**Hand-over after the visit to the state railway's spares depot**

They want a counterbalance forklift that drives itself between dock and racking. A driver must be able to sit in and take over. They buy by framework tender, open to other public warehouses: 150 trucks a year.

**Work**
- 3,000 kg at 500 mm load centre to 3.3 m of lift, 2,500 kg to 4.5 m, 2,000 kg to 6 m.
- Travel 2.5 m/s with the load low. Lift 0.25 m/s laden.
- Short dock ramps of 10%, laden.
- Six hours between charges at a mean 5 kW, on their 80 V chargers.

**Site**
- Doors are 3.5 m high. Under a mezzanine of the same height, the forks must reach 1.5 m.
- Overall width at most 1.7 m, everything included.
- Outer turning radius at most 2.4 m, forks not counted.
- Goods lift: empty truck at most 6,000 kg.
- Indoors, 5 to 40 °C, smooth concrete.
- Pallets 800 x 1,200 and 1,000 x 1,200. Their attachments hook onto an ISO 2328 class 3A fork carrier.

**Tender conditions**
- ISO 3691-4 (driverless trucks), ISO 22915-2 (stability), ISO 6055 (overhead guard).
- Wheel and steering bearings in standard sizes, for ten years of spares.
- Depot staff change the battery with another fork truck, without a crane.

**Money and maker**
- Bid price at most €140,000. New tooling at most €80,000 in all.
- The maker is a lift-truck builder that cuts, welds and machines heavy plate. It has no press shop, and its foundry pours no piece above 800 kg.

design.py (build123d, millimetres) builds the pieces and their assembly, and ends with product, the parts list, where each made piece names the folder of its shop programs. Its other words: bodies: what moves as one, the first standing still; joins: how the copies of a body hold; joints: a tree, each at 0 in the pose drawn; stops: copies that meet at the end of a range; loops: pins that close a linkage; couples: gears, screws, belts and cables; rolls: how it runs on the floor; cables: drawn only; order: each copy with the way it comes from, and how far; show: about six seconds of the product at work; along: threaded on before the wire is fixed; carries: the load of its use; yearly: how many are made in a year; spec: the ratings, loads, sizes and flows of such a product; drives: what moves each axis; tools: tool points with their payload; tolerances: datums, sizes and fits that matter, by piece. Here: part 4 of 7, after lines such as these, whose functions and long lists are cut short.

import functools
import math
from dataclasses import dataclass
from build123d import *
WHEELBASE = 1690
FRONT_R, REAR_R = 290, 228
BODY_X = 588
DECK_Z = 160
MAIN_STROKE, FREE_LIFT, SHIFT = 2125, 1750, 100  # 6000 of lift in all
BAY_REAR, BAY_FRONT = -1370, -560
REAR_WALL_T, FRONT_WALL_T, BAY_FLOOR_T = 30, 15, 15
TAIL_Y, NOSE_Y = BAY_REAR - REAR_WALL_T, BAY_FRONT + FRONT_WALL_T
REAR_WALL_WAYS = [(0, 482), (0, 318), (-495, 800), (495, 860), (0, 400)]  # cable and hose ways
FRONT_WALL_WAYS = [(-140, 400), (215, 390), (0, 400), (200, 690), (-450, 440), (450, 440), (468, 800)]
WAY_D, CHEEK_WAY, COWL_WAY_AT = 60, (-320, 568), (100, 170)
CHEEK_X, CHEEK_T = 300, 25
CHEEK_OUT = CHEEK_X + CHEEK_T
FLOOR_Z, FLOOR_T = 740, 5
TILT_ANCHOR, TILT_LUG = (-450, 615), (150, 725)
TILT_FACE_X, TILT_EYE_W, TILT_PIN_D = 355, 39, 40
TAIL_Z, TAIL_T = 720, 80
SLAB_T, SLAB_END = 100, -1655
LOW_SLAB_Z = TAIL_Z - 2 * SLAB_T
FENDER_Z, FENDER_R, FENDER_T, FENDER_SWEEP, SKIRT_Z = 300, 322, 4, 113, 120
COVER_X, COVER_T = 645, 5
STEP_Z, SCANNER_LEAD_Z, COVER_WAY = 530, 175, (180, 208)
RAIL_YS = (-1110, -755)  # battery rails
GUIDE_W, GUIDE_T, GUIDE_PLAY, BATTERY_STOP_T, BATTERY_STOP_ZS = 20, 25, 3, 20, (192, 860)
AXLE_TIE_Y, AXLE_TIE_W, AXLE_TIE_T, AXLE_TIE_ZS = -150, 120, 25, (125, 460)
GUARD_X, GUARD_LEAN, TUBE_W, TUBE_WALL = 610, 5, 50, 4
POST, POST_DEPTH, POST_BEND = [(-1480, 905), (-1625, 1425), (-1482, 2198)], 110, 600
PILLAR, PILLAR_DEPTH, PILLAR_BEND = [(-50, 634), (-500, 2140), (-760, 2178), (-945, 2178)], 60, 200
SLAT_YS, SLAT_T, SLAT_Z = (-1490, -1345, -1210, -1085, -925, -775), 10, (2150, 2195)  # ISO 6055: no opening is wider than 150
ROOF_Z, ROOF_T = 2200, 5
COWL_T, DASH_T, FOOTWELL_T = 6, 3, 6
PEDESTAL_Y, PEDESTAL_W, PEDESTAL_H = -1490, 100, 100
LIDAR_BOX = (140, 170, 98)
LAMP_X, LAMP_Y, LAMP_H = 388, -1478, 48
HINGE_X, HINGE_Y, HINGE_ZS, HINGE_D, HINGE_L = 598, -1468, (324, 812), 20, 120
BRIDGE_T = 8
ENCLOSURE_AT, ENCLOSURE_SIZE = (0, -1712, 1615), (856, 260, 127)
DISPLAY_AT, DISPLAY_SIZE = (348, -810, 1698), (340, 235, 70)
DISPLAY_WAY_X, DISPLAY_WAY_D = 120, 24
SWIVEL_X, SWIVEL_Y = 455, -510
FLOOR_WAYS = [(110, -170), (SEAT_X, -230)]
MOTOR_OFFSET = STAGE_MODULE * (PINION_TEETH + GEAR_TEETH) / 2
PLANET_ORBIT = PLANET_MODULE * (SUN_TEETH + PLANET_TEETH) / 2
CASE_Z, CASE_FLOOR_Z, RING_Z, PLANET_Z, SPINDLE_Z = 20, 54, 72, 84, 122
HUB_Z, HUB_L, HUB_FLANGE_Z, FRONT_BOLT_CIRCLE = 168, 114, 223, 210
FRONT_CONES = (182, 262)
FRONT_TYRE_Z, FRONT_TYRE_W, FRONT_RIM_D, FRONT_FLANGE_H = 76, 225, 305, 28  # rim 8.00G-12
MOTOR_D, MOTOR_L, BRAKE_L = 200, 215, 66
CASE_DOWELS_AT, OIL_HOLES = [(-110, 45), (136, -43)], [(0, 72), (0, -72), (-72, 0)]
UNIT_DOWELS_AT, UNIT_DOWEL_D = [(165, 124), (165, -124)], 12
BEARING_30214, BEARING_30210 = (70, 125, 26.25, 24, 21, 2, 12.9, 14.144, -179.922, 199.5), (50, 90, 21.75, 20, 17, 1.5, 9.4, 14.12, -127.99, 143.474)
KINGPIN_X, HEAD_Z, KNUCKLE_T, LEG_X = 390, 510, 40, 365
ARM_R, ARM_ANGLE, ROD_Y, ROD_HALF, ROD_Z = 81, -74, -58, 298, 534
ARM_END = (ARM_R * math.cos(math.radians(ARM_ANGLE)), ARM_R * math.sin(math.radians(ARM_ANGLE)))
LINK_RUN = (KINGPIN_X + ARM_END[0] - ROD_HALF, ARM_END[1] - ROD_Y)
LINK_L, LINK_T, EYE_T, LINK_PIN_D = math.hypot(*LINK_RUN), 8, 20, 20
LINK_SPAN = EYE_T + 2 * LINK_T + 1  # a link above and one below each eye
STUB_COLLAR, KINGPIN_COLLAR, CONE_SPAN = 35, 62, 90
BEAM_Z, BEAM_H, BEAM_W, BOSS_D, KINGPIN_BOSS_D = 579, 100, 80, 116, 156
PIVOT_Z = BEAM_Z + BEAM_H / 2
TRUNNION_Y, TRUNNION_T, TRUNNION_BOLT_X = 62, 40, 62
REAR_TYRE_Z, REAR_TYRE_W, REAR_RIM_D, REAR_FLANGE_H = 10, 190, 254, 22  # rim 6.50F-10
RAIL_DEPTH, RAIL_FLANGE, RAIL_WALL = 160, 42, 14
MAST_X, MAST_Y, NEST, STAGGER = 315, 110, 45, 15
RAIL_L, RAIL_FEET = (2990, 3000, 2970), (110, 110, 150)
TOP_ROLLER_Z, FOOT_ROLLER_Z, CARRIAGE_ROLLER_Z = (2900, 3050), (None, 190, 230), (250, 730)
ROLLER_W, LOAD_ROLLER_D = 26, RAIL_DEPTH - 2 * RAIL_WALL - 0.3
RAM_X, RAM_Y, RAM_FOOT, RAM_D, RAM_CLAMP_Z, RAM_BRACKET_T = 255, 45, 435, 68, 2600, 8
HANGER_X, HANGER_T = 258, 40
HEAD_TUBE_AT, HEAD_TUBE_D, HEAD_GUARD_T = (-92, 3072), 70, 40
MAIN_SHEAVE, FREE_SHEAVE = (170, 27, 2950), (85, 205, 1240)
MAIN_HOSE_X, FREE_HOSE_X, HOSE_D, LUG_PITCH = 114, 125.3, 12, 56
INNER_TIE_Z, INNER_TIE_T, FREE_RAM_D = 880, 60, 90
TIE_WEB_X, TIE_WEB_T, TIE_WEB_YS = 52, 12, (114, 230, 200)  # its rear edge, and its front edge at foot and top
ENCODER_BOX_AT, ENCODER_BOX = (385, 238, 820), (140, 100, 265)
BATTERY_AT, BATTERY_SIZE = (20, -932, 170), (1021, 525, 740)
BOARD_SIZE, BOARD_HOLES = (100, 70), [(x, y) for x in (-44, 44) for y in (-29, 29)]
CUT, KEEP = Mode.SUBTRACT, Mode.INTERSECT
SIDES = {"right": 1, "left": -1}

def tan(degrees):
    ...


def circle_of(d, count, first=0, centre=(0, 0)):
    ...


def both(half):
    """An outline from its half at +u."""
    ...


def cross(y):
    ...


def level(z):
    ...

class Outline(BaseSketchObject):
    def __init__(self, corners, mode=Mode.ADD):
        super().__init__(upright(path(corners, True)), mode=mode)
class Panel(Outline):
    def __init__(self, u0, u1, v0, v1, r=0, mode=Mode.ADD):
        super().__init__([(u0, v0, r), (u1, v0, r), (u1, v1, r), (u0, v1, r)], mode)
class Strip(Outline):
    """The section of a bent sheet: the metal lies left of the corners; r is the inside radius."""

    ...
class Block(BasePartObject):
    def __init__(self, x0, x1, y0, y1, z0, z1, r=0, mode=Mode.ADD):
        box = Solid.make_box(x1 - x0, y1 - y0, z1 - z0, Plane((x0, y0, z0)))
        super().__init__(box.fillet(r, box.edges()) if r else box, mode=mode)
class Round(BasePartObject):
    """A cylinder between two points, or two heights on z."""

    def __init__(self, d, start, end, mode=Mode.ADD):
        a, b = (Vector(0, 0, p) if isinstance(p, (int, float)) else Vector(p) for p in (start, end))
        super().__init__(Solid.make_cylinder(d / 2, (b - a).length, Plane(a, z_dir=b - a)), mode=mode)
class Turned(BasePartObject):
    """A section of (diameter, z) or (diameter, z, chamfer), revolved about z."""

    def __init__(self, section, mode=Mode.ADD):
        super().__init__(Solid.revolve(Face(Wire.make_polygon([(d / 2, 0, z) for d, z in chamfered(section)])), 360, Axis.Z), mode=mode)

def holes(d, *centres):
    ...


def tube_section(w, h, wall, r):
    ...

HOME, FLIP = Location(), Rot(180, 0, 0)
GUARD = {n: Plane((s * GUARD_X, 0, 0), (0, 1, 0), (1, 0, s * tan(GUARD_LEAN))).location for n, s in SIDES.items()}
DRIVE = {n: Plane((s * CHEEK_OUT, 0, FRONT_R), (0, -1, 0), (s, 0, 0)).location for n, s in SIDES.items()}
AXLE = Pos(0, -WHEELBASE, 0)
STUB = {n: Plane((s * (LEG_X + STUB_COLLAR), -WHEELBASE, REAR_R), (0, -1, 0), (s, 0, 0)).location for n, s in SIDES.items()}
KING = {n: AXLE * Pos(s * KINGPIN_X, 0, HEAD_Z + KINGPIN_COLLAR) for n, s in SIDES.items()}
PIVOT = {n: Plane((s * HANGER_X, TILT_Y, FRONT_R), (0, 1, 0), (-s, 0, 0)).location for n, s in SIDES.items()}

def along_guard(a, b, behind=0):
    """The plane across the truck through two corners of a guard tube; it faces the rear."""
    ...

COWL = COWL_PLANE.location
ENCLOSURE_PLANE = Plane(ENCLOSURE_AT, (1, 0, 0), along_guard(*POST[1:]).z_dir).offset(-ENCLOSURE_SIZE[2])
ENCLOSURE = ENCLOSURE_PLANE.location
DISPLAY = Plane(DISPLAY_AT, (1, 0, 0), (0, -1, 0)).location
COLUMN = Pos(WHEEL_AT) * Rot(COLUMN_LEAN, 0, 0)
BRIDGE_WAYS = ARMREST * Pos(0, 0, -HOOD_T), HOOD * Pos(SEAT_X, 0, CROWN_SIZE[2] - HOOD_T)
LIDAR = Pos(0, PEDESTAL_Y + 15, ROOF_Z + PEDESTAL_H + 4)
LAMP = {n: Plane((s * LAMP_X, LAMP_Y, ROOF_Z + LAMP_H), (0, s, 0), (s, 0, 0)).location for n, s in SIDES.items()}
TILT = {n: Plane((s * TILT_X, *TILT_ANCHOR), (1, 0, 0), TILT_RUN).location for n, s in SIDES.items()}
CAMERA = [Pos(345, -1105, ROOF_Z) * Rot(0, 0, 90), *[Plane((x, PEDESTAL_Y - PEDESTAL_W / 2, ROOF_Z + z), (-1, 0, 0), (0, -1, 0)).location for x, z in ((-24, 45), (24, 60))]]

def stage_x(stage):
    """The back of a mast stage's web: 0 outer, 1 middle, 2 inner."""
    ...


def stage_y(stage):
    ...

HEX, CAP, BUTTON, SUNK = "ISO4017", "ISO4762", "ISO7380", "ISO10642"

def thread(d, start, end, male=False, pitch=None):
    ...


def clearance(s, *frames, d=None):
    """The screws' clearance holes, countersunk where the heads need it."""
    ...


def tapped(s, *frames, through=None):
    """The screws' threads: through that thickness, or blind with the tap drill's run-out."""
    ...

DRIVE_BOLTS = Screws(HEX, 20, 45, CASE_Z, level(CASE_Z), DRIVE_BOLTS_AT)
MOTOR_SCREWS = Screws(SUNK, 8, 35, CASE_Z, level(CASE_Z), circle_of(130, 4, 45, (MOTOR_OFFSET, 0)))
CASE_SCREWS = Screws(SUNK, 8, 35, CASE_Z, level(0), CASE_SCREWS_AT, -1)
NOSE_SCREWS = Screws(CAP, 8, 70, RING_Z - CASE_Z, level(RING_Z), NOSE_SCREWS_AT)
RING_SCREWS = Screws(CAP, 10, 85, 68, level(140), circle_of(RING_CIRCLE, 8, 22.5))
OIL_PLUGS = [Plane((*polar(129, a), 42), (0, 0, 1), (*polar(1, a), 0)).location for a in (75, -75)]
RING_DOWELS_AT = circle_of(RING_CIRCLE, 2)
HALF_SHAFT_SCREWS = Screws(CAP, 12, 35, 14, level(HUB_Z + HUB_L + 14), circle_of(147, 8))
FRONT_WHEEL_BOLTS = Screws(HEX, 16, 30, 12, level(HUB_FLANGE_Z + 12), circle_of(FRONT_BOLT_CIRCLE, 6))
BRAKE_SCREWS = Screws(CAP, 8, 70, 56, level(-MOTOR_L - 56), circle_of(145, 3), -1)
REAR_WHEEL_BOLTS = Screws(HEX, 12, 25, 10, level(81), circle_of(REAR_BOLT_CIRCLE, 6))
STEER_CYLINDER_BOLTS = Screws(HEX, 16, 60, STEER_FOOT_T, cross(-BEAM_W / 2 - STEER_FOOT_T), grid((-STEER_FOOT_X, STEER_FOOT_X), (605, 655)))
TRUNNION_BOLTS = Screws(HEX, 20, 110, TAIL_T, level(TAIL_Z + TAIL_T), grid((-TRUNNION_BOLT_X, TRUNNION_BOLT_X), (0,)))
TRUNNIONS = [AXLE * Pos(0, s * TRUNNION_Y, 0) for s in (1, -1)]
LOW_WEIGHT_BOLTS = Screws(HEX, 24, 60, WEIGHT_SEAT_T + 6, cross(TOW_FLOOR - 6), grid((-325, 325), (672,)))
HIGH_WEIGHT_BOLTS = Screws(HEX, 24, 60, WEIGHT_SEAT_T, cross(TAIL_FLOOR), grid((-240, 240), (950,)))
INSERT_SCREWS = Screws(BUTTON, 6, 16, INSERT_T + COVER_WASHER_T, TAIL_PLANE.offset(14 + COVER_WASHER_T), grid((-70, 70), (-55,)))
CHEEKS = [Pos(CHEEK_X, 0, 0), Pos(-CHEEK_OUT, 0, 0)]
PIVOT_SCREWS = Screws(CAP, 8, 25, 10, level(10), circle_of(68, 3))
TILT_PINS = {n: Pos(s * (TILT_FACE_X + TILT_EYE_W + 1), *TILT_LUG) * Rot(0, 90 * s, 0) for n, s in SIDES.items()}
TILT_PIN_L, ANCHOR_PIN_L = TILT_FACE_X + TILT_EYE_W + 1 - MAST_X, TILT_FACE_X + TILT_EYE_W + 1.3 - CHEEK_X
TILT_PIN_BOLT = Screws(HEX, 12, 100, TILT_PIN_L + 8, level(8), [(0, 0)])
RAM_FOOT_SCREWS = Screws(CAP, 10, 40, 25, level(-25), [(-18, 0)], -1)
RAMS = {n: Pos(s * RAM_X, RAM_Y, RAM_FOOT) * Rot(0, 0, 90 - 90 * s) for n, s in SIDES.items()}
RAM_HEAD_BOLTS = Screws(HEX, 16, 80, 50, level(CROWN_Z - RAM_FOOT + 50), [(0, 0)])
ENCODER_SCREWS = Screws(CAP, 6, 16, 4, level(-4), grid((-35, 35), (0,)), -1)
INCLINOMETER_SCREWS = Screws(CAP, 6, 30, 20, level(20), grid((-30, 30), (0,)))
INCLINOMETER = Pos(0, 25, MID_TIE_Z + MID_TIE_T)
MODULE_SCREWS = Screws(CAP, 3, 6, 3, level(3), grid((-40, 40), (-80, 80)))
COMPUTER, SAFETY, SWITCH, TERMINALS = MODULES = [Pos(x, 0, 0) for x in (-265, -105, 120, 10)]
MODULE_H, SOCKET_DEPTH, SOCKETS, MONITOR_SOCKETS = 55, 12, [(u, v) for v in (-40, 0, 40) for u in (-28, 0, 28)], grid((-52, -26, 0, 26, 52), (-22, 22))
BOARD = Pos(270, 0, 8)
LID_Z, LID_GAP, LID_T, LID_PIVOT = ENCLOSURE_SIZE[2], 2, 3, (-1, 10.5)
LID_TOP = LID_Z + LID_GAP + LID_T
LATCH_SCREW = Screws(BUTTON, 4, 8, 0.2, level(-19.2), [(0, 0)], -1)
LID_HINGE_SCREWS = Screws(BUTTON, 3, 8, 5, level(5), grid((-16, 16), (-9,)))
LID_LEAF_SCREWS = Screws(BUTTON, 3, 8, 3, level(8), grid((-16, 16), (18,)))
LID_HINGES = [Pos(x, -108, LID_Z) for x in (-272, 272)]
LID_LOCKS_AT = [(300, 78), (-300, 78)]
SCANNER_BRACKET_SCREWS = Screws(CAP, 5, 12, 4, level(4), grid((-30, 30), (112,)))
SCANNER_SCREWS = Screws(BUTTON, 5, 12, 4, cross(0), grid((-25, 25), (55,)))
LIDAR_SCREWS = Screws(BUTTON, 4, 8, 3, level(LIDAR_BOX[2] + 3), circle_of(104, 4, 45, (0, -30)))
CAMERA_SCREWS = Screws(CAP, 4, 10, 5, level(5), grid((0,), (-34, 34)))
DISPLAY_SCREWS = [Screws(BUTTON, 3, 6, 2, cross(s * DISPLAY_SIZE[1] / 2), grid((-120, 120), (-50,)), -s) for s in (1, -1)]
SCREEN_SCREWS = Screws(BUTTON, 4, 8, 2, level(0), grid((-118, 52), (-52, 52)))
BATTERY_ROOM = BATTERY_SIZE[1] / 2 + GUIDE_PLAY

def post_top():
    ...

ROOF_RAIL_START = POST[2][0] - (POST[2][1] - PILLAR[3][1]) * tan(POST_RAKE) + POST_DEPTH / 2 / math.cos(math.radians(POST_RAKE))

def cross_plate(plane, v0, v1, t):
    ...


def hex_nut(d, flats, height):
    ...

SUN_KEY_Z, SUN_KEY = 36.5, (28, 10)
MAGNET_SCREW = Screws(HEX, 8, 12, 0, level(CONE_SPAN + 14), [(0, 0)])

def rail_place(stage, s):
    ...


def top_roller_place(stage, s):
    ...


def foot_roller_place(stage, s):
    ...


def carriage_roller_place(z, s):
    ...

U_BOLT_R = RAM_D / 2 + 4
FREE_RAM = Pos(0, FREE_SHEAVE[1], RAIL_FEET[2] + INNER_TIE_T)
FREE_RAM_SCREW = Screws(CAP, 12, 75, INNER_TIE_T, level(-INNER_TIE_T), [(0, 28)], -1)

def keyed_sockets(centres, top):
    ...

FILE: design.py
# ---- Rear enclosure
def make_enclosure_back():
    with BuildPart() as back:
        add(cross_plate(ENCLOSURE_PLANE, -ENCLOSURE_SIZE[1] / 2, ENCLOSURE_SIZE[1] / 2, -3))
        tapped(MODULE_SCREWS, *MODULES, through=3)
        with Locations(*[Pos(BOARD.position.X + x, y, 0) for x, y in BOARD_HOLES]):
            Round(3, -3, 0, CUT)
        with Locations(*ENCLOSURE_WAYS):
            Round(42, -3, 0, CUT)
        with Locations(AERIAL_AT):
            Round(22.3, -3, 0, CUT)
    return back.part


AERIAL_AT = (195, -70)
ENCLOSURE_WAYS = [(-380, -80), (380, -80), (-380, 80), (380, 80)]


def make_grommet():
    with BuildPart() as grommet:
        Turned([(35, -6), (50, -6, 1), (50, -3), (42, -3), (42, 0), (50, 0), (50, 3, 1), (35, 3)])
    return grommet.part


def make_aerial():
    with BuildPart() as aerial:
        Turned([(0, -20), (22, -20), (22, 0), (64, 0), (60, 18, 6), (0, 18)])
    return aerial.part


def liner(hole, t):
    """A grommet for a wall from z = 0 to t."""
    with BuildPart() as grommet:
        Turned([(hole - 6, -2), (1.1 * hole, -2, 0.5), (1.1 * hole, 0), (hole, 0), (hole, t), (hole + 6, t), (hole + 6, t + 2, 0.5), (hole - 6, t + 2)])
    return grommet.part


def blanking_plug(hole, t):
    with BuildPart() as plug:
        Turned([(0, 0), (hole - 6, 0), (hole - 6, -3), (hole + 3, -3, 1), (hole + 3, 0), (hole, 0), (hole, t), (hole + 10, t), (hole + 10, t + 2.5, 1.5), (0, t + 2.5)])
    return plug.part


def make_post_plug():
    return blanking_plug(25, TUBE_WALL)


def make_lidar_box_plug():
    return blanking_plug(20, 3)


def make_cap_grommet():
    return liner(20, 3)


def make_front_grommet():
    return liner(WAY_D, FRONT_WALL_T)


def make_rear_grommet():
    return liner(WAY_D, REAR_WALL_T)


def make_cheek_grommet():
    return liner(WAY_D, CHEEK_T)


def make_floor_grommet():
    return liner(WAY_D, FLOOR_T)


def make_cover_grommet():
    return liner(20, COVER_T)


def make_fender_grommet():
    return liner(20, FENDER_T)


def make_bridge_grommet():
    return liner(24, BRIDGE_T)


def make_display_grommet():
    return liner(DISPLAY_WAY_D, 3)


def enclosure_half():
    w, h, depth = ENCLOSURE_SIZE
    with BuildPart() as half:
        with BuildSketch():
            Strip(both([(w / 2, 0), (w / 2, h / 2)]), 2, 18)
        extrude(amount=depth - 3)
    return half.part


STOP_BUTTON = Pos(-ENCLOSURE_SIZE[0] / 2, 45, 96) * Rot(0, -90, 0)


def make_enclosure_top():
    with BuildPart() as top:
        add(enclosure_half())
        with Locations(STOP_BUTTON):
            Round(22.3, -2, 0, CUT)
    return top.part


def make_enclosure_bottom():
    return enclosure_half()


def make_enclosure_bezel():
    with BuildPart() as bezel:
        with BuildSketch(level(LID_Z)):
            RectangleRounded(*ENCLOSURE_SIZE[:2], 20)
            Panel(-380, 380, -98, 96, 8, CUT)
        extrude(amount=-3)
        tapped(LID_HINGE_SCREWS, *LID_HINGES, through=3)
    return bezel.part


def make_enclosure_lid():
    with BuildPart() as lid:
        with BuildSketch(level(LID_Z + LID_GAP)):
            Panel(-395, 395, -106, 108, 6)
            holes(16.3, *LID_LOCKS_AT)
            holes(22.3, (-325, -5))
        extrude(amount=LID_T)
        tapped(LID_LEAF_SCREWS, *LID_HINGES, through=LID_T)
    return lid.part


def make_lid_hinge():
    with BuildPart() as hinge:
        Block(-28, 28, -17, 1, 0, 5)
        for low, high in ((-28, -14.1), (14.1, 28)):
            Block(low, high, -4, 1, 4, LID_PIVOT[1])
            Round(9, (low, *LID_PIVOT), (high, *LID_PIVOT))
        Round(5, (-15, *LID_PIVOT), (15, *LID_PIVOT))
        clearance(LID_HINGE_SCREWS)
    return hinge.part


def make_lid_hinge_leaf():
    with BuildPart() as leaf:
        Block(-28, 28, 4, 26, 5, 8)
        Block(-14, 14, 1, 6, 6, 8)
        Round(9, (-14, *LID_PIVOT), (14, *LID_PIVOT))
        Round(5.05, (-14, *LID_PIVOT), (14, *LID_PIVOT), CUT)
        clearance(LID_LEAF_SCREWS)
    return leaf.part


def make_lid_seal():
    with BuildPart() as seal:
        with BuildSketch(level(LID_Z)):
            Panel(-393, 393, -105, 106, 12)
            Panel(-381, 381, -98.5, 97, 8, CUT)
        extrude(amount=LID_GAP)
    return seal.part


def make_lid_latch():
    with BuildPart() as latch:
        Turned([(10, -16), (16, -16), (16, 0), (28, 0), (28, 5), (10, 5)])
    return latch.part


def make_latch_lever():
    with BuildPart() as lever:
        Turned([(0, -16.2), (9.9, -16.2), (9.9, 5.05), (28, 5.05), (28, 14, 2), (0, 14)])
        Block(-110, 0, -7, 7, 6, 13, 2)
        Block(-3.4, 3.4, -3.4, 3.4, -19, -16)
        tapped(LATCH_SCREW)
    return lever.part


def make_latch_cam():
    with BuildPart() as cam:  # cranked up under the bezel
        under = LID_Z - 3 - LID_TOP
        with BuildSketch(Plane.YZ):
            Outline([(-9, -19.2), (15.5, -19.2, 3), (15.5, under - 3), (30, under - 3), (30, under, 1.5), (12.5, under, 3), (12.5, -16.2), (-9, -16.2)])
        extrude(amount=8, both=True)
        Block(-3.43, 3.43, -3.43, 3.43, -20, -16, mode=CUT)
    return cam.part


def make_latch_nut():
    return hex_nut(16, 20, 4)


def make_service_socket():
    with BuildPart() as socket:
        Block(-42, 42, -36, 36, 0, 14, 3)
        for y in (-20, 20):  # the flap's hinges and its grip
            Block(-38, -20, y - 5, y + 5, 10, 18, 2)
        Block(28, 36, -22, 22, 10, 19, 2)
        Round(22, -24, 1)
    return socket.part


def make_panel_nut():
    return hex_nut(22, 27, 5)


def make_emergency_stop():
    with BuildPart() as button:
        Turned([(0, -45), (22, -45), (22, 0), (29.5, 0), (29.5, 9), (18, 9), (18, 14), (34, 14), (34, 28, 6), (0, 28)])
    return button.part


def make_push_button():
    with BuildPart() as button:
        Turned([(0, -42), (22, -42), (22, 0), (29.5, 0), (29.5, 11, 3), (0, 11)])
    return button.part


def make_mode_switch():
    with BuildPart() as switch:
        Turned([(0, -42), (22, -42), (22, 0), (29.5, 0), (29.5, 9, 2), (0, 9)])
        Block(-4, 4, -12, 12, 8, 24, 2)
    return switch.part


def control_module(w, sockets):
    with BuildPart() as module:
        Block(-50, 50, -88, 88, 0, 3)
        Block(-w / 2, w / 2, -70, 70, 1, MODULE_H, 3)
        keyed_sockets(SOCKETS[:sockets], MODULE_H)
        clearance(MODULE_SCREWS)
    return module.part


def make_vehicle_computer():
    return control_module(170, 6)


def make_safety_controller():
    return control_module(110, 9)


def make_radio_switch():
    return control_module(90, 9)


def make_terminal_block():
    return control_module(80, 6)


def make_lamp_board():
    with BuildPart() as board:
        with BuildSketch():
            Rectangle(*BOARD_SIZE)
            holes(3.2, *BOARD_HOLES)
        extrude(amount=1.6)
    return board.part


def make_board_standoff():
    with BuildPart() as post:
        Turned([(0, 0), (6.49, 0, 0.44), (6.49, 8, 0.44), (3, 8), (3, 2), (0, 2)])
        with BuildSketch():
            RegularPolygon(2.75, 6, major_radius=False, rotation=30)
        extrude(amount=8, mode=KEEP)
        Turned([(0, -6), (3, -6, 0.3), (3, -0.75), (2.35, -0.75), (2.35, 0), (0, 0)])
    return post.part


# ---- Display box
def tray(w, l, depth, t=2):
    """A sheet with four flanges; its face lies on z = 0 and the flanges point down."""
    with BuildPart() as part:
        for plane, across, along in ((Plane.XZ, w, l), (Plane.YZ, l, w)):
            with BuildSketch(plane):
                Strip(both([(across / 2, -depth), (across / 2, 0)]), t, t)
            extrude(amount=along / 2 - 2 * t - 0.5, both=True)
    return part.part


DISPLAY_BUTTONS = [(105, 58), (105, 2), (105, -52)]


def make_display_box():
    with BuildPart() as box:
        add(tray(*DISPLAY_SIZE))
        with BuildSketch():
            Panel(-108, 42, -46, 46, 3)
            with Locations(*DISPLAY_BUTTONS):
                Circle(22.3 / 2)
        extrude(amount=-2, mode=CUT)
        for screws in (*DISPLAY_SCREWS, SCREEN_SCREWS):
            clearance(screws, d=screws.d + 1)
    return box.part


def make_display_back():
    w, h, depth = DISPLAY_SIZE
    with BuildPart() as back:
        with BuildSketch(Plane.YZ):
            Strip(both([(h / 2 - 2, -depth + 32), (h / 2 - 2, -depth)])[::-1], 3, 3)
        extrude(amount=w / 2 - 3, both=True)
        Round(DISPLAY_WAY_D, (DISPLAY_WAY_X, 0, -depth), (DISPLAY_WAY_X, 0, 3 - depth), CUT)
        for screws in DISPLAY_SCREWS:
            tapped(screws, through=3)
    return back.part


def make_touch_screen():
    with BuildPart() as screen:
        Block(-126, 60, -60, 60, -32, -2)
        Block(-107, 41, -45, 45, -3, -0.5)
        tapped(SCREEN_SCREWS)
    return screen.part


def make_display_rod():
    with BuildPart() as rod:
        Round(12, (0, 0, 0), (0, SWIVEL_Y - 4 - DISPLAY_AT[1] - DISPLAY_SIZE[2], 0))
    return rod.part

def make_display_leaf():
    with BuildPart() as leaf:
        with BuildSketch(Plane.XZ):
            Panel(-55, -18, -100, 100)
        extrude(amount=4, both=True)
    return leaf.part


def make_display_post():
    with BuildPart() as post:
        Turned([(0, -120), (36, -120, 8), (36, 120, 8), (0, 120)])
    return post.part


def make_display_bracket():
    face = along_guard(*PILLAR[:2], behind=PILLAR_DEPTH / 2 + 0.2)
    on_pillar = [(face.origin.Y - (z - face.origin.Z) * face.z_dir.Z / face.z_dir.Y, z) for z in (DISPLAY_AT[2] - 85, DISPLAY_AT[2] + 95)]
    with BuildPart() as bracket:
        with BuildSketch(Plane.YZ):
            Outline([*on_pillar, *[(SWIVEL_Y + 18, z) for _, z in on_pillar[::-1]]])
        extrude(amount=4, both=True)
    return bracket.part


# ---- Sensors and lamps
def make_lidar_pedestal():
    with BuildPart() as pedestal:
        with BuildSketch():
            tube_section(PEDESTAL_W, PEDESTAL_W, 4, 8)
        extrude(amount=PEDESTAL_H)
        tapped(CAMERA_SCREWS, *[Pos(0, -PEDESTAL_Y, -ROOF_Z) * c for c in CAMERA[1:]], through=4)
    return pedestal.part


def make_lidar_base():
    with BuildPart() as base:
        with BuildSketch():
            RectangleRounded(LIDAR_BOX[0] + 14, LIDAR_BOX[1] + 14, 6)
            holes(50, (0, -15))
        extrude(amount=-4)
    return base.part


LIDAR_BOX_PLUG = Pos(-10, 3 - LIDAR_BOX[1] / 2, 72) * Rot(90, 0, 0)


def make_lidar_box():
    with BuildPart() as box:
        with BuildSketch():
            tube_section(*LIDAR_BOX[:2], 3, 6)
        extrude(amount=LIDAR_BOX[2] - 4)
        with Locations(LIDAR_BOX_PLUG):
            Round(20, 0, 3, CUT)
    return box.part


def make_lidar_deck():
    with BuildPart() as deck:
        with BuildSketch(level(LIDAR_BOX[2])):
            RectangleRounded(*LIDAR_BOX[:2], 6)
            holes(24, (0, -30))
        extrude(amount=-4)
        tapped(LIDAR_SCREWS, through=4)
    return deck.part


def make_navigation_lidar():
    with BuildPart() as lidar:
        with Locations((0, -30, LIDAR_BOX[2])):
            Block(-44, 44, -44, 44, 0, 3)
            Turned([(0, 0), (80, 0), (80, 54, 3), (0, 54)])
        clearance(LIDAR_SCREWS)
    return lidar.part


def make_camera():
    with BuildPart() as camera:
        Block(-20, 20, -41, 41, 0, 5)
        Block(-14, 14, -10, 10, 4, 62)
        with Locations(Pos(0, 0, 74) * Rot(35, 0, 0)):
            Block(-22, 22, -26, 22, -22, 22, 5)
            Round(34, (0, -20, 0), (0, -31, 0))
        clearance(CAMERA_SCREWS)
    return camera.part


def make_spot_lamp():
    with BuildPart() as lamp:
        Block(-20, 20, -39, 39, 0, 5)
        Block(-10, 10, -8, 8, 4, 50)
        with Locations(Pos(0, 0, 58) * Rot(30, 0, 0)):
            Turned([(0, -24), (34, -24, 6), (46, 10), (46, 24, 2), (0, 24)])
        clearance(CAMERA_SCREWS)
    return lamp.part


def make_lamp_bracket():
    with BuildPart() as bracket:
        with BuildSketch(cross(28)):
            Strip(both([(32, -55), (32, 0)]), 3, 3)
        extrude(amount=28 + LAMP_H)
        with BuildSketch(Plane.YZ):
            Outline([(28, -28), (28, -56), (-LAMP_H, -56), (-LAMP_H, -55)])
        extrude(amount=40, both=True, mode=CUT)
        Round(22.3, -3, 0, CUT)
    return bracket.part


def make_marker_lamp():
    with BuildPart() as lamp:
        Turned([(0, -25), (22, -25), (22, 0), (48, 0), (48, 22), (40, 36), (22, 44), (0, 44)])
    return lamp.part


def make_scanner_bracket():
    with BuildPart() as bracket:
        with BuildSketch(Plane.YZ):
            Strip([(0, 112), (0, 0), (140, 0)], 4, 4)
        extrude(amount=50, both=True)
        with BuildSketch():  # window for the plug
            Panel(-33, 33, 26, 96, 10)
        extrude(amount=4, mode=CUT)
        clearance(SCANNER_BRACKET_SCREWS)
        clearance(SCANNER_SCREWS)
    return bracket.part


def make_scanner_hood():
    with BuildPart() as hood:
        with BuildSketch():
            Strip(both([(48, -70), (48, 0)]), 3, 3)
        extrude(amount=130)
        with BuildSketch(Plane.YZ):  # the cheeks clear the bracket and the scanning plane
            Outline([(1, 0), (-7, 0), (-57, 50 * tan(25)), (-20, 104), (1, 104)])
        extrude(amount=60, both=True, mode=KEEP)
    return hood.part


def make_safety_scanner():
    with BuildPart() as scanner:
        Block(-40, 40, 4, 34, 18, 100, 4)
        Round(62, (0, 30, 62), (0, 72, 62))
        tapped(SCANNER_SCREWS)
    return scanner.part


# ---- Parts list: what each piece is, and the body and place of each copy
PIECES, PLACES = {}, {}
S235, S355, DC01, C45, CRMO, MNCR = "mild steel S235", "structural steel S355", "steel DC01", "steel C45", "alloy steel 42CrMo4", "case-hardening steel 16MnCr5"
# 42CrMo4 bar and plate are bought quenched and tempered.
DARK, TEAL, TRIM, BLACK, RUBBER = "#46484b paint", "#22cfd0 paint", "#4a4c4f plastic", "black plastic", "black rubber"


def made(name, material, finish, *places, **more):
    PIECES[name] = {"folder": name.lower().replace(" ", "_"), "material": material, "finish": finish, **more}
    PLACES[name] = [p for group in places or [fixed(HOME)] for p in group]


def bought(name, what, grams, finish, *places, **more):
    PIECES[name] = {"bought": what, "grams": grams, "finish": finish, "material": "steel", **more}
    PLACES[name] = [p for group in places or [fixed(HOME)] for p in group]


def screwed(name, s, *frames):
    # Every screw in metal is set with medium thread lock; those that bear on plastic have a nylon patch instead, and take 1.5 N m.
    PIECES[name] = {"bought": f"{s.standard} M{s.d}x{s.length}", "finish": "blackened steel"}
    if s.standard == SUNK and s.d > 12:
        PIECES[name].update(bought=f"countersunk socket screw M{s.d} x {s.length}, 10.9, thread lock", material="steel", threads=[thread(s.d, -10, -s.length, True)])
    PLACES[name] = PLACES.get(name, []) + [(body, p) for group in frames or [fixed(HOME)] for body, frame in group for p in s.places(frame)]


def on(body, *places):
    return [(body, p) for p in places or [HOME]]


def fixed(*places):
    return on("frame", *places)


def pair(frames, body, *places):
    """The same places in the right and the left frame; {} in the body's name takes the side."""
    return [(body.format(n), frames[n] * p) for n in frames for p in places or [HOME]]


def across(x, t=0, y=0, z=0):
    """Right and left places of a plate that is drawn from x = 0 to t."""
    return Pos(x, y, z), Pos(-x - t, y, z)


def inside_guard(name, t):
    return GUARD[name] * Pos(0, 0, -TUBE_W / 2 - t if name == "right" else TUBE_W / 2)


def copies(name, piece):
    return [place * piece for _, place in PLACES[name]]


# Frame and guard, one weldment
made("Bay floor", S235, DARK)
made("Battery rail", S235, DARK, fixed(*[Pos(20, y, DECK_Z) for y in RAIL_YS]))
made("Battery sill", S235, DARK)
made("Rear bulkhead", S235, DARK)
made("Front bulkhead", S355, DARK)
made("Bay wall", S355, DARK)
made("Bay portal", S355, DARK)
made("Battery guide", S235, DARK, fixed(*[Pos(0, BATTERY_AT[1] + s * BATTERY_ROOM, DECK_Z + GUIDE_T / 2) * Rot(90 - 90 * s, 0, 0) for s in (1, -1)]))
made("Battery stop", S355, DARK, fixed(*[Pos(0, BATTERY_AT[1], z) for z in BATTERY_STOP_ZS]))
made("Cheek", S355, DARK, fixed(*CHEEKS))
made("Axle tie", S355, DARK, fixed(*[Pos(0, AXLE_TIE_Y, z) for z in AXLE_TIE_ZS]))
made("Hose stirrup", S235, DARK, fixed(Pos(RAM_X - 20, AXLE_TIE_Y, AXLE_TIE_ZS[1]) * Rot(-90, 0, 0)))
made("Tilt anchor", S355, DARK, fixed(*[Plane((s * TILT_FACE_X, *TILT_ANCHOR), (0, 1, 0), (s, 0, 0)).location for s in (1, -1)]))
made("Belly plate", S235, DARK)
made("Tank shelf", S235, DARK)
made("Shelf bracket", S235, DARK, fixed(Pos(85, 0, 0)))
made("Tail plate", S235, DARK)
made("Tail rib", S235, DARK, fixed(*across(75)))
made("Tow plate", S235, DARK)
made("Weight slab", S235, DARK, fixed(*[Pos(0, 0, TAIL_Z + TAIL_T + k * SLAB_T) for k in range(3)]))
made("Low slab", S235, DARK, fixed(*[Pos(0, 0, LOW_SLAB_Z + k * SLAB_T) for k in (1, 0)]))
made("Rock stop", S235, DARK, fixed(*across(200, 0, -WHEELBASE, TAIL_Z)))
made("Fender", S235, DARK, fixed(*across(CHEEK_OUT, COVER_X - CHEEK_OUT)))
made("Fender flange", S235, DARK, fixed(*across(COVER_X - 8, 8)))
made("Fender strip", S235, DARK, fixed(*across((BODY_X + COVER_X) / 2, 0, -FENDER_R - FENDER_T, SKIRT_Z + 15)))
made("Step side", S235, DARK, fixed(*across(BODY_X - 4, 4)))
made("Step tread", S235, DARK, fixed(*across(CHEEK_OUT, BODY_X - CHEEK_OUT)))
made("Step wall", S235, DARK)
made("Hinge lug", S235, DARK, fixed(*[Pos(0, 0, z) for z in HINGE_ZS]))
made("Seat bridge", S235, DARK)
made("Post gusset", S235, DARK, fixed(*[inside_guard(n, 15) for n in SIDES]))
made("Right footwell side", S235, DARK, fixed(inside_guard("right", FOOTWELL_T)))
made("Left footwell side", S235, DARK, fixed(inside_guard("left", FOOTWELL_T)))
made("Right guard post", S235, DARK, fixed(GUARD["right"]))
made("Left guard post", S235, DARK, fixed(GUARD["left"]))
made("Post cap", S235, DARK, pair(GUARD, "frame", post_top()))
made("Guard pillar", S235, DARK, pair(GUARD, "frame"))
made("Right roof rail", S235, DARK, fixed(GUARD["right"] * Pos(ROOF_RAIL_START, PILLAR[3][1])))
made("Left roof rail", S235, DARK, fixed(GUARD["left"] * Pos(ROOF_RAIL_START, PILLAR[3][1])))
made("Roof slat", S235, DARK, fixed(*[cross(y + SLAT_T / 2).location for y in SLAT_YS]))
made("Roof header", S235, DARK, fixed(cross(-615).location))
made("Roof plate", S235, DARK)
made("Rear panel", S235, DARK, fixed(along_guard(*POST[:2], behind=30).location))
made("Cowl plate", S235, DARK, fixed(COWL))
made("Column bracket", S235, DARK, fixed(*[COLUMN * p for p in across(30, 8)]))
PILLAR_RAKE = math.degrees(math.atan2(PILLAR[1][1] - PILLAR[0][1], PILLAR[1][0] - PILLAR[0][0]))
made("Grab handle", S235, DARK, fixed(GUARD["left"] * Pos(*PILLAR[0]) * Rot(0, 0, PILLAR_RAKE) * Pos(930, PILLAR_DEPTH / 2)))
made("Enclosure back", DC01, DARK, fixed(ENCLOSURE))
made("Enclosure top", DC01, DARK, fixed(ENCLOSURE))
made("Enclosure bottom", DC01, DARK, fixed(ENCLOSURE * Rot(0, 0, 180)))
made("Enclosure bezel", DC01, DARK, fixed(ENCLOSURE))
made("Lidar pedestal", S235, DARK, fixed(Pos(0, PEDESTAL_Y, ROOF_Z)))
made("Lidar base", S235, DARK, fixed(LIDAR))
made("Lidar box", S235, DARK, fixed(LIDAR))
made("Lidar deck", S235, DARK, fixed(LIDAR))
made("Lamp bracket", DC01, DARK, pair(LAMP, "frame"))
SWIVEL = Pos(SWIVEL_X, SWIVEL_Y, DISPLAY_AT[2] + 5)
made("Display bracket", S235, DARK, fixed(Pos(SWIVEL_X, 0, 0)))
made("Display post", S235, DARK, fixed(SWIVEL))  # welded
made("Display leaf", S235, DARK, fixed(SWIVEL))
made("Display rod", S235, DARK, fixed(*[Pos(SWIVEL_X - 42, DISPLAY_AT[1] + DISPLAY_SIZE[2], DISPLAY_AT[2] + z) for z in (-65, -35, 45, 75)]))
made("Display back", DC01, DARK, fixed(DISPLAY))

# Grommets in the cable and hose ways
for name, hole, t, places in (("Front", WAY_D, FRONT_WALL_T, [cross(NOSE_Y).location * Pos(*c) for c in FRONT_WALL_WAYS]),
                              ("Rear", WAY_D, REAR_WALL_T, [cross(BAY_REAR).location * Pos(*c) for c in REAR_WALL_WAYS]),
                              ("Cheek", WAY_D, CHEEK_T, [Pos(s * CHEEK_X, *CHEEK_WAY) * Rot(0, 90 * s, 0) for s in (1, -1)]),
                              ("Floor", WAY_D, FLOOR_T, [Pos(*c, FLOOR_Z) for c in FLOOR_WAYS]),
                              ("Cover", 20, COVER_T, [Pos(s * COVER_X, *COVER_WAY) * Rot(0, 90 * s, 0) for s in (1, -1)]),
                              ("Fender", 20, FENDER_T, [cross(-FENDER_R).location * Pos(s * (COVER_X + CHEEK_OUT) / 2, SCANNER_LEAD_Z) for s in (1, -1)]),
                              ("Bridge", 24, BRIDGE_T, [p * FLIP for p in BRIDGE_WAYS]),
                              ("Display", DISPLAY_WAY_D, 3, [DISPLAY * Pos(DISPLAY_WAY_X, 0, -DISPLAY_SIZE[2])])):
    bought(f"{name} grommet", f"rubber grommet for a {hole} hole in a {t} wall", round(hole * (t + 8) / 100), RUBBER, fixed(*places), material="rubber EPDM")

# Counterweight
made("Counterweight", "cast iron", TEAL)
made("Weight washer", S235, "black paint", fixed(*LOW_WEIGHT_BOLTS.places()))
screwed("Low weight bolt", LOW_WEIGHT_BOLTS)
screwed("High weight bolt", HIGH_WEIGHT_BOLTS)
made("Tail insert", "ASA", TRIM)
screwed("Insert screw", INSERT_SCREWS)
bought("Right tail light", "LED tail light loop, right, 24 V 4 W, tape backed", 160, "#f01010 plastic", material="acrylic")
bought("Left tail light", "LED tail light loop, left, 24 V 4 W, tape backed", 160, "#f01010 plastic", material="acrylic")

# Drive units
MOTOR = Pos(MOTOR_OFFSET, 0, 0)
TRACTION = "AC traction motor 80 V 5.5 kW, 28 N m rated, 90 N m peak, 3000 rpm, with bearings, oil-tight drive end, encoder and temperature sensor"
BRAKE = "spring-applied brake 80 N m, 24 V 53 W, bore 30"
ORBITS = [Pos(*c, PLANET_Z - 0.5) for c in circle_of(2 * PLANET_ORBIT, 3)]
DRIVE_SEATS = Pos(0, 0, FRONT_CONES[0] + BEARING_30214[2]) * FLIP, Pos(0, 0, FRONT_CONES[1] - BEARING_30214[2])
made("Motor plate", S355, DARK, pair(DRIVE, "frame"))
bought("Traction motor", TRACTION, 27000, "grey paint", pair(DRIVE, "frame", MOTOR), threads=MOTOR_SCREWS.threads(MOTOR.inverse()) + BRAKE_SCREWS.threads())
bought("Traction rotor", TRACTION, 11500, "steel", pair(DRIVE, "{} rotor", MOTOR))
bought("Brake magnet", BRAKE, 6500, "zinc steel", pair(DRIVE, "frame", MOTOR * Pos(0, 0, -MOTOR_L)))
bought("Brake disc", BRAKE, 700, "blackened steel", pair(DRIVE, "{} rotor", MOTOR * Pos(0, 0, -MOTOR_L)))
screwed("Brake screw", BRAKE_SCREWS, pair(DRIVE, "frame", MOTOR))
screwed("Motor screw", MOTOR_SCREWS, pair(DRIVE, "frame"))
made("Motor pinion", MNCR, "steel", pair(DRIVE, "{} rotor", MOTOR * Pos(0, 0, 21)))
made("Sun shaft", MNCR, "steel", pair(DRIVE, "{} sun"))
bought("Gear key", "parallel key DIN6885 A 10 x 8 x 28", 16, "steel", pair(DRIVE, "{} sun", Pos(12.5, 0, SUN_KEY_Z)))
made("Stage gear", MNCR, "steel", pair(DRIVE, "{} sun", Pos(0, 0, 22)))
bought("Plate bearing inner", "ball bearing 6205, 25 x 52 x 15", 60, "steel", pair(DRIVE, "{} sun", Pos(0, 0, 5)))
bought("Plate bearing outer", "ball bearing 6205, 25 x 52 x 15", 70, "steel", pair(DRIVE, "frame", Pos(0, 0, 5)))
bought("Case bearing inner", "ball bearing 6007, 35 x 62 x 14", 70, "steel", pair(DRIVE, "{} sun", Pos(0, 0, CASE_FLOOR_Z)))
bought("Case bearing outer", "ball bearing 6007, 35 x 62 x 14", 85, "steel", pair(DRIVE, "frame", Pos(0, 0, CASE_FLOOR_Z)))
made("Gear case", "cast iron", DARK, pair(DRIVE, "frame"))  # 0.4 l of gear oil; all faces of the unit are closed with anaerobic flange sealant
bought("Oil plug", "taper screw plug DIN906 M12x1.5, steel, hexagon socket 6", 7, "blackened steel", pair(DRIVE, "frame", *OIL_PLUGS), threads=[thread(12, 0, -10, True, 1.5)])
bought("Case dowel", "ISO2338 8x32", 13, "steel", pair(DRIVE, "frame", *[Pos(*c, 4) for c in CASE_DOWELS_AT]))
screwed("Case screw", CASE_SCREWS, pair(DRIVE, "frame"))
screwed("Nose screw", NOSE_SCREWS, pair(DRIVE, "frame"))
made("Ring gear", CRMO, "steel", pair(DRIVE, "frame"))
bought("Ring dowel", "ISO2338 8x80", 31, "steel", pair(DRIVE, "frame", *[Pos(*c, 58) for c in RING_DOWELS_AT]))
made("Planet gear", MNCR, "steel", [(f"{n} planet {k + 1}", DRIVE[n] * p) for n in SIDES for k, p in enumerate(ORBITS)])
bought("Planet needle bearing", "drawn cup needle bearing 25 x 32 x 32", 52, "steel", [(body, p * Pos(0, 0, 2)) for body, p in PLACES["Planet gear"]])
made("Planet pin", MNCR, "steel", pair(DRIVE, "{} drive wheel", *ORBITS))
made("Planet carrier", CRMO, "steel", pair(DRIVE, "{} drive wheel", Pos(0, 0, PLANET_Z + 36)))
made("Drive spindle", CRMO, "steel", pair(DRIVE, "frame"), threads=[thread(70, FRONT_CONES[1], FRONT_CONES[1] + 14, True, 2)])
screwed("Ring screw", RING_SCREWS, pair(DRIVE, "frame"))
made("Drive hub", C45, DARK, pair(DRIVE, "{} drive wheel"))
bought("Drive bearing cone", "taper roller bearing 30214, 70 x 125 x 26.25", 830, "steel", pair(DRIVE, "frame", *DRIVE_SEATS))
bought("Drive bearing cup", "taper roller bearing 30214, 70 x 125 x 26.25", 420, "steel", pair(DRIVE, "{} drive wheel", *DRIVE_SEATS))
bought("Drive hub seal", "rotary shaft seal 100 x 125 x 10", 70, RUBBER, pair(DRIVE, "{} drive wheel", Pos(0, 0, HUB_Z)), material="rubber NBR")
bought("Drive hub nut", "self-locking slotted nut KM14, M70 x 2", 230, "steel", pair(DRIVE, "frame", Pos(0, 0, FRONT_CONES[1])), threads=[thread(70, 0, 12, pitch=2)])
made("Half shaft", CRMO, "steel", pair(DRIVE, "{} drive wheel"))
screwed("Half shaft screw", HALF_SHAFT_SCREWS, pair(DRIVE, "{} drive wheel"))
made("Front rim", S235, DARK, pair(DRIVE, "{} drive wheel", Pos(0, 0, FRONT_TYRE_Z)))
made("Front rim flange", S355, DARK, PLACES["Front rim"])
made("Front wheel disc", S355, DARK, pair(DRIVE, "{} drive wheel"))
bought("Front tyre", "solid rubber tyre 23x10-12, smooth, with retaining nose (SIT), 3800 kg", 47000, RUBBER, pair(DRIVE, "{} drive wheel", Pos(0, 0, FRONT_TYRE_Z)), material="rubber NR")
screwed("Front wheel bolt", FRONT_WHEEL_BOLTS, pair(DRIVE, "{} drive wheel"))
screwed("Drive unit bolt", DRIVE_BOLTS, pair(DRIVE, "frame"))
bought("Unit dowel", "ISO2338 12x40", 35, "steel", pair(DRIVE, "frame", *[Pos(*c, -22) for c in UNIT_DOWELS_AT]))

# Steer axle
AXLE_SEATS = Pos(0, 0, BEARING_30210[2]) * FLIP, Pos(0, 0, CONE_SPAN - BEARING_30210[2])
STEERING = "through-rod hydraulic steering cylinder 85/60 x 172, bushed eyes for 20 mm pins, 78 bar"
ARM_PINS = {n: AXLE * Pos(s * (KINGPIN_X + ARM_END[0]), ARM_END[1], ROD_Z) for n, s in SIDES.items()}
ROD_PINS = {n: AXLE * Pos(s * ROD_HALF, ROD_Y, ROD_Z) for n, s in SIDES.items()}
TURNED_OVER = {"right": HOME, "left": Rot(0, 180, 0)}
KINGPIN_SEATS = Pos(0, 0, BEARING_30214[2]) * FLIP, Pos(0, 0, CONE_SPAN - BEARING_30214[2])
made("Steer beam", S355, DARK, on("steer axle", AXLE))
made("Kingpin boss", S355, DARK, pair(KING, "steer axle"))
made("Axle pivot pin", CRMO, "steel", on("steer axle", AXLE * Pos(0, 0, PIVOT_Z) * Rot(90, 0, 0)))
bought("Thrust washer", "bronze thrust washer 50 x 76 x 1.8", 40, "bronze", on("steer axle", *[AXLE * Pos(0, s * BEAM_W / 2, PIVOT_Z) * Rot(-90 * s, 0, 0) for s in (1, -1)]), material="bronze")
made("Trunnion block", S355, DARK, fixed(*TRUNNIONS))
bought("Trunnion bush", "wrapped composite bush 50 x 55 x 40", 120, "bronze", fixed(*[t * Pos(0, TRUNNION_T / 2, PIVOT_Z) * Rot(90, 0, 0) for t in TRUNNIONS]))
screwed("Trunnion bolt", TRUNNION_BOLTS, fixed(*TRUNNIONS))
made("Knuckle head", S355, DARK, [(f"{n} knuckle", KING[n] * Pos(0, 0, -KINGPIN_COLLAR - KNUCKLE_T / 2) * TURNED_OVER[n]) for n in SIDES])
made("Knuckle leg", S355, DARK, [(f"{n} knuckle", Plane((s * LEG_X, -WHEELBASE, REAR_R), (0, s, 0), (s, 0, 0)).location) for n, s in SIDES.items()])
made("Kingpin", S355, "steel", pair(KING, "{} knuckle"), threads=[thread(70, CONE_SPAN, CONE_SPAN + 14, True, 2)])
made("Steering arm", S355, DARK, [(f"{n} knuckle", AXLE * Pos(s * KINGPIN_X, 0, ROD_Z) * TURNED_OVER[n] * Rot(0, 0, ARM_ANGLE)) for n, s in SIDES.items()])
made("Stub axle", S355, "steel", pair(STUB, "{} knuckle"), threads=[thread(50, CONE_SPAN, CONE_SPAN + 13, True, 1.5)])
made("Rear hub", C45, DARK, pair(STUB, "{} rear wheel"))
bought("Kingpin bearing cone", "taper roller bearing 30214, 70 x 125 x 26.25", 830, "steel", pair(KING, "{} knuckle", *KINGPIN_SEATS))
bought("Kingpin bearing cup", "taper roller bearing 30214, 70 x 125 x 26.25", 420, "steel", pair(KING, "steer axle", *KINGPIN_SEATS))
bought("Hub bearing cone", "taper roller bearing 30210, 50 x 90 x 21.75", 360, "steel", pair(STUB, "{} knuckle", *AXLE_SEATS))
bought("Hub bearing cup", "taper roller bearing 30210, 50 x 90 x 21.75", 180, "steel", pair(STUB, "{} rear wheel", *AXLE_SEATS))
bought("Kingpin seal", "rotary shaft seal 100 x 125 x 10", 70, RUBBER, pair(KING, "steer axle", Pos(0, 0, -12)), material="rubber NBR")
bought("Rear hub seal", "rotary shaft seal 70 x 90 x 10, type A, nbr", 55, RUBBER, pair(STUB, "{} rear wheel", Pos(0, 0, -12)), material="rubber NBR")
bought("Kingpin nut", "self-locking slotted nut KM14, M70 x 2", 230, "steel", pair(KING, "{} knuckle", Pos(0, 0, CONE_SPAN)), threads=[thread(70, 0, 12, pitch=2)])
bought("Rear hub nut", "self-locking slotted nut KM10, M50 x 1.5", 140, "steel", pair(STUB, "{} knuckle", Pos(0, 0, CONE_SPAN)), threads=[thread(50, 0, 11, pitch=1.5)])
CAP_SEAT = Pos(0, 0, CONE_SPAN + 17)
made("Grease cap", S235, DARK, pair(STUB, "{} rear wheel", CAP_SEAT))
made("Kingpin cap", S235, DARK, on("steer axle", KING["right"] * CAP_SEAT))
bought("Steering angle encoder", "contactless steering angle encoder in a knurled 125 mm cap, two channels, CAN, 24 V", 350, BLACK, on("steer axle", KING["left"] * CAP_SEAT), material="aluminium")
bought("Encoder magnet", "position magnet in a hexagon screw M8 x 12, for the angle encoder", 10, "stainless steel", on("left knuckle", *MAGNET_SCREW.places(KING["left"])), threads=[thread(8, 0, -MAGNET_SCREW.length, True)])
bought("Steering cylinder", STEERING, 5200, DARK, on("steer axle", AXLE))
bought("Steering rod", STEERING, 4900, "chrome", on("steering rod", AXLE * Pos(0, ROD_Y, ROD_Z)))
screwed("Steering cylinder bolt", STEER_CYLINDER_BOLTS, on("steer axle", AXLE))
made("Steering link", CRMO, DARK, [(f"{n} link", ROD_PINS[n] * Pos(0, 0, k * (LINK_SPAN - LINK_T) / 2) * TURNED_OVER[n] * Rot(0, 0, math.degrees(math.atan2(LINK_RUN[1], LINK_RUN[0]))))
                                   for n in SIDES for k in (-1, 1)])
bought("Link bush", "wrapped composite bush 20 x 23 x 20", 15, "bronze", pair(ARM_PINS, "{} knuckle", Pos(0, 0, -EYE_T / 2)))
made("Link pin", CRMO, "blackened steel", *[pair(eyes, "{} link", Pos(0, 0, LINK_SPAN / 2)) for eyes in (ARM_PINS, ROD_PINS)])
bought("Link circlip", "shaft circlip DIN 471 20 x 1.2, groove 19 x 1.3", 1.3, "blackened steel", [(body, p * Pos(0, 0, -LINK_SPAN - 1.35)) for body, p in PLACES["Link pin"]],
       material="spring steel", flexible=True)
REAR_TYRE = Pos(0, 0, REAR_TYRE_Z - STUB_COLLAR)
made("Rear rim", S235, DARK, pair(STUB, "{} rear wheel", REAR_TYRE))
made("Rear rim flange", S355, DARK, PLACES["Rear rim"])
made("Rear wheel disc", S355, DARK, pair(STUB, "{} rear wheel"))
bought("Rear tyre", "solid rubber tyre 200/50-10, block tread, with retaining nose (SIT), 1900 kg", 23000, RUBBER, pair(STUB, "{} rear wheel", REAR_TYRE), material="rubber NR")
screwed("Rear wheel bolt", REAR_WHEEL_BOLTS, pair(STUB, "{} rear wheel"))

# Outer mast and tilt
TILTING = "hydraulic tilt cylinder 80/35 x 130, bushed eyes for 40 mm pins, one adjustable, 180 bar, load-holding valve"
made("Right outer rail", S355, DARK, on("outer mast", rail_place(0, 1)))
made("Left outer rail", S355, DARK, on("outer mast", rail_place(0, -1)))
made("Mast hanger", S355, DARK, on("outer mast", Pos(HANGER_X, 0, 0), Pos(-HANGER_X - HANGER_T, 0, 0)))
made("Rail rib", S355, DARK, on("outer mast", *across(MAST_X - RAIL_FLANGE / 2)))
made("Outer foot tie", S355, DARK, on("outer mast", Pos(0, 38, 205)))
made("Ram shelf", S355, DARK, pair(RAMS, "outer mast"))
made("Outer middle tie", S355, DARK, on("outer mast"))
made("Outer head tie", S355, DARK, on("outer mast"))
made("Right head plate", S355, DARK, on("outer mast", Pos(MAST_X - 15, 0, 0)))
made("Left head plate", S355, DARK, on("outer mast", Pos(-MAST_X, 0, 0)))
made("Head tube", S355, DARK, on("outer mast", Pos(0, *HEAD_TUBE_AT)))
made("Head rib", S355, DARK, on("outer mast", Pos(-222, 0, 0)))
made("Head brace", S355, DARK, on("outer mast", Pos(MAST_X, -5, 2958) * Rot(-28, 0, 0)))
made("Ram bracket", S355, DARK, on("outer mast", *across(RAM_X + RAM_D / 2, RAM_BRACKET_T, RAM_Y, RAM_CLAMP_Z)))
made("Head guard plate", S355, DARK, on("outer mast", *across(MAST_X, HEAD_GUARD_T)))
made("Tilt lug", S355, DARK, on("outer mast", *across(MAST_X, TILT_FACE_X - MAST_X, *TILT_LUG)))
made("Encoder box", S235, DARK, on("outer mast", Pos(ENCODER_BOX_AT)))
made("Encoder box floor", S235, DARK, on("outer mast", Pos(ENCODER_BOX_AT)))
bought("Lift height encoder", "draw-wire encoder 7 m, CAN, 24 V", 1800, "aluminium", on("outer mast", Pos(ENCODER_BOX_AT)), material="aluminium", threads=ENCODER_SCREWS.threads())
screwed("Encoder screw", ENCODER_SCREWS, on("outer mast", Pos(ENCODER_BOX_AT)))
bought("Tilt encoder", "inclinometer, CAN, 24 V", 150, BLACK, on("outer mast", INCLINOMETER), material="aluminium")
screwed("Inclinometer screw", INCLINOMETER_SCREWS, on("outer mast", INCLINOMETER))
bought("Mast pivot bush", "wrapped composite bush 50 x 55 x 25", 75, "bronze", pair(PIVOT, "frame", Pos(0, 0, HANGER_X - CHEEK_OUT)))
made("Mast pivot pin", CRMO, "steel", pair(PIVOT, "outer mast"))
screwed("Pivot screw", PIVOT_SCREWS, pair(PIVOT, "outer mast"))
bought("Tilt cylinder", TILTING, 9000, DARK, pair(TILT, "{} tilt cylinder"))
bought("Tilt rod", TILTING, 5200, "chrome", pair(TILT, "{} tilt rod"))
CIRCLIP = "shaft circlip DIN 471 40 x 1.75, groove 37.5 x 1.85"
made("Anchor pin", CRMO, "blackened steel", fixed(*[Pos(s * (TILT_FACE_X + TILT_EYE_W + 1), *TILT_ANCHOR) * Rot(0, -90 * s, 0) for s in (1, -1)]))
bought("Anchor circlip", CIRCLIP, 7, "blackened steel", [(body, p * Pos(0, 0, ANCHOR_PIN_L + 0.05)) for body, p in PLACES["Anchor pin"]], material="spring steel", flexible=True)
made("Tilt pin", CRMO, "blackened steel", pair(TILT_PINS, "outer mast"))
screwed("Tilt pin bolt", TILT_PIN_BOLT, pair(TILT_PINS, "outer mast"))

# Middle and inner mast
MAIN_LIFT = "single-acting hydraulic lift cylinder 56/45 x 2125, 180 bar, hose-burst valve"
FREE_LIFTING = "single-acting hydraulic lift cylinder 80/56 x 888, 180 bar, hose-burst valve"  # laden it moves at 131 bar, before the main pair at 149
bought("Main lift cylinder", MAIN_LIFT, 22500, DARK, pair(RAMS, "outer mast"), threads=RAM_FOOT_SCREWS.threads())
bought("Main lift rod", MAIN_LIFT, 33000, "chrome", pair(RAMS, "middle mast"), threads=RAM_HEAD_BOLTS.threads())
screwed("Ram foot screw", RAM_FOOT_SCREWS, pair(RAMS, "outer mast"))
bought("Ram clamp", "U-bolt M8 for a 68 tube", 90, "blackened steel", pair(RAMS, "outer mast", Pos(0, 0, RAM_CLAMP_Z - RAM_FOOT)),
       threads=[thread(8, (RAM_D / 2, s * U_BOLT_R, 0), (58, s * U_BOLT_R, 0), True) for s in (1, -1)])
bought("Ram clamp nut", "all-metal lock nut M8", 6, "blackened steel", [(body, p * Pos(RAM_D / 2 + RAM_BRACKET_T, s * U_BOLT_R) * Rot(0, 90, 0)) for body, p in PLACES["Ram clamp"] for s in (1, -1)],
       threads=[thread(8, 0, 8)])
screwed("Ram head bolt", RAM_HEAD_BOLTS, pair(RAMS, "middle mast"))
made("Right middle rail", S355, DARK, on("middle mast", rail_place(1, 1)))
made("Left middle rail", S355, DARK, on("middle mast", rail_place(1, -1)))
made("Right inner rail", S355, DARK, on("inner mast", rail_place(2, 1)))
made("Left inner rail", S355, DARK, on("inner mast", rail_place(2, -1)))
STAGES = "outer mast", "middle mast", "inner mast"
made("Rail track", S355, DARK, *[on(STAGES[k], *across(stage_x(k) + 14, 0, stage_y(k) + RAIL_WALL / 2, 3110)) for k in (1, 2)])
made("Middle foot tie", S355, DARK, on("middle mast", Pos(0, stage_y(1) + 10, sum(RAIL_FEET[1:]) / 2)))
made("Middle crown", S355, DARK, on("middle mast"))
made("Sheave lug", S355, DARK, on("middle mast", *[Pos(s * (MAIN_HOSE_X + k * LUG_PITCH), *MAIN_SHEAVE[1:]) for s in (1, -1) for k in (-0.5, 0.5, 1.5)]))
made("Inner foot tie", S355, DARK, on("inner mast", Pos(0, 0, RAIL_FEET[2])))
made("Inner middle tie", S355, DARK, on("inner mast", Pos(0, 0, INNER_TIE_Z)))
made("Inner tie web", S355, DARK, on("inner mast", *across(TIE_WEB_X, TIE_WEB_T)))
made("Inner head tie", S355, DARK, on("inner mast", Pos(0, stage_y(2) - 12.5, 3085)))
made("Carriage stop", S355, DARK, on("inner mast", *across(stage_x(2) - RAIL_WALL - 12.5, 0, stage_y(2) + RAIL_DEPTH / 2, CARRIAGE_ROLLER_Z[1] + FREE_LIFT + LOAD_ROLLER_D / 2)))
HEAD_ROLLERS = [(STAGES[k], top_roller_place(k, s)) for k in (0, 1) for s in (1, -1)]

FOOT_ROLLERS = [(STAGES[k], foot_roller_place(k, s)) for k in (1, 2) for s in (1, -1)]
CARRIAGE_ROLLERS = [("carriage", carriage_roller_place(z, s)) for z in CARRIAGE_ROLLER_Z for s in (1, -1)]
# Rollers and pads are picked by size for their rails. The rollers' outer rings turn; each is drawn as one piece
bought("Head roller", "sealed mast roller bearing 50 x 101.7 x 26", 1200, "steel", HEAD_ROLLERS)
bought("Load roller", "sealed mast roller bearing 50 x 131.7 x 26", 2300, "steel", FOOT_ROLLERS, CARRIAGE_ROLLERS)
made("Roller stub", S355, "steel", HEAD_ROLLERS, FOOT_ROLLERS, CARRIAGE_ROLLERS)
made("Thrust pad", "phosphor bronze", "bronze", PLACES["Roller stub"])
bought("Free lift cylinder", FREE_LIFTING, 16500, DARK, on("inner mast", FREE_RAM), threads=FREE_RAM_SCREW.threads())
bought("Free lift rod", FREE_LIFTING, 20500, "chrome", on("crosshead", FREE_RAM))
screwed("Free ram screw", FREE_RAM_SCREW, on("inner mast", FREE_RAM))
SHEAVES = {f"{n} {kind} sheave": Pos(s * at[0], *at[1:]) * Rot(0, 90 * s, 0) for kind, at in (("main", MAIN_SHEAVE), ("free", FREE_SHEAVE)) for n, s in SIDES.items()}
made("Chain sheave", C45, "blackened steel", SHEAVES.items())
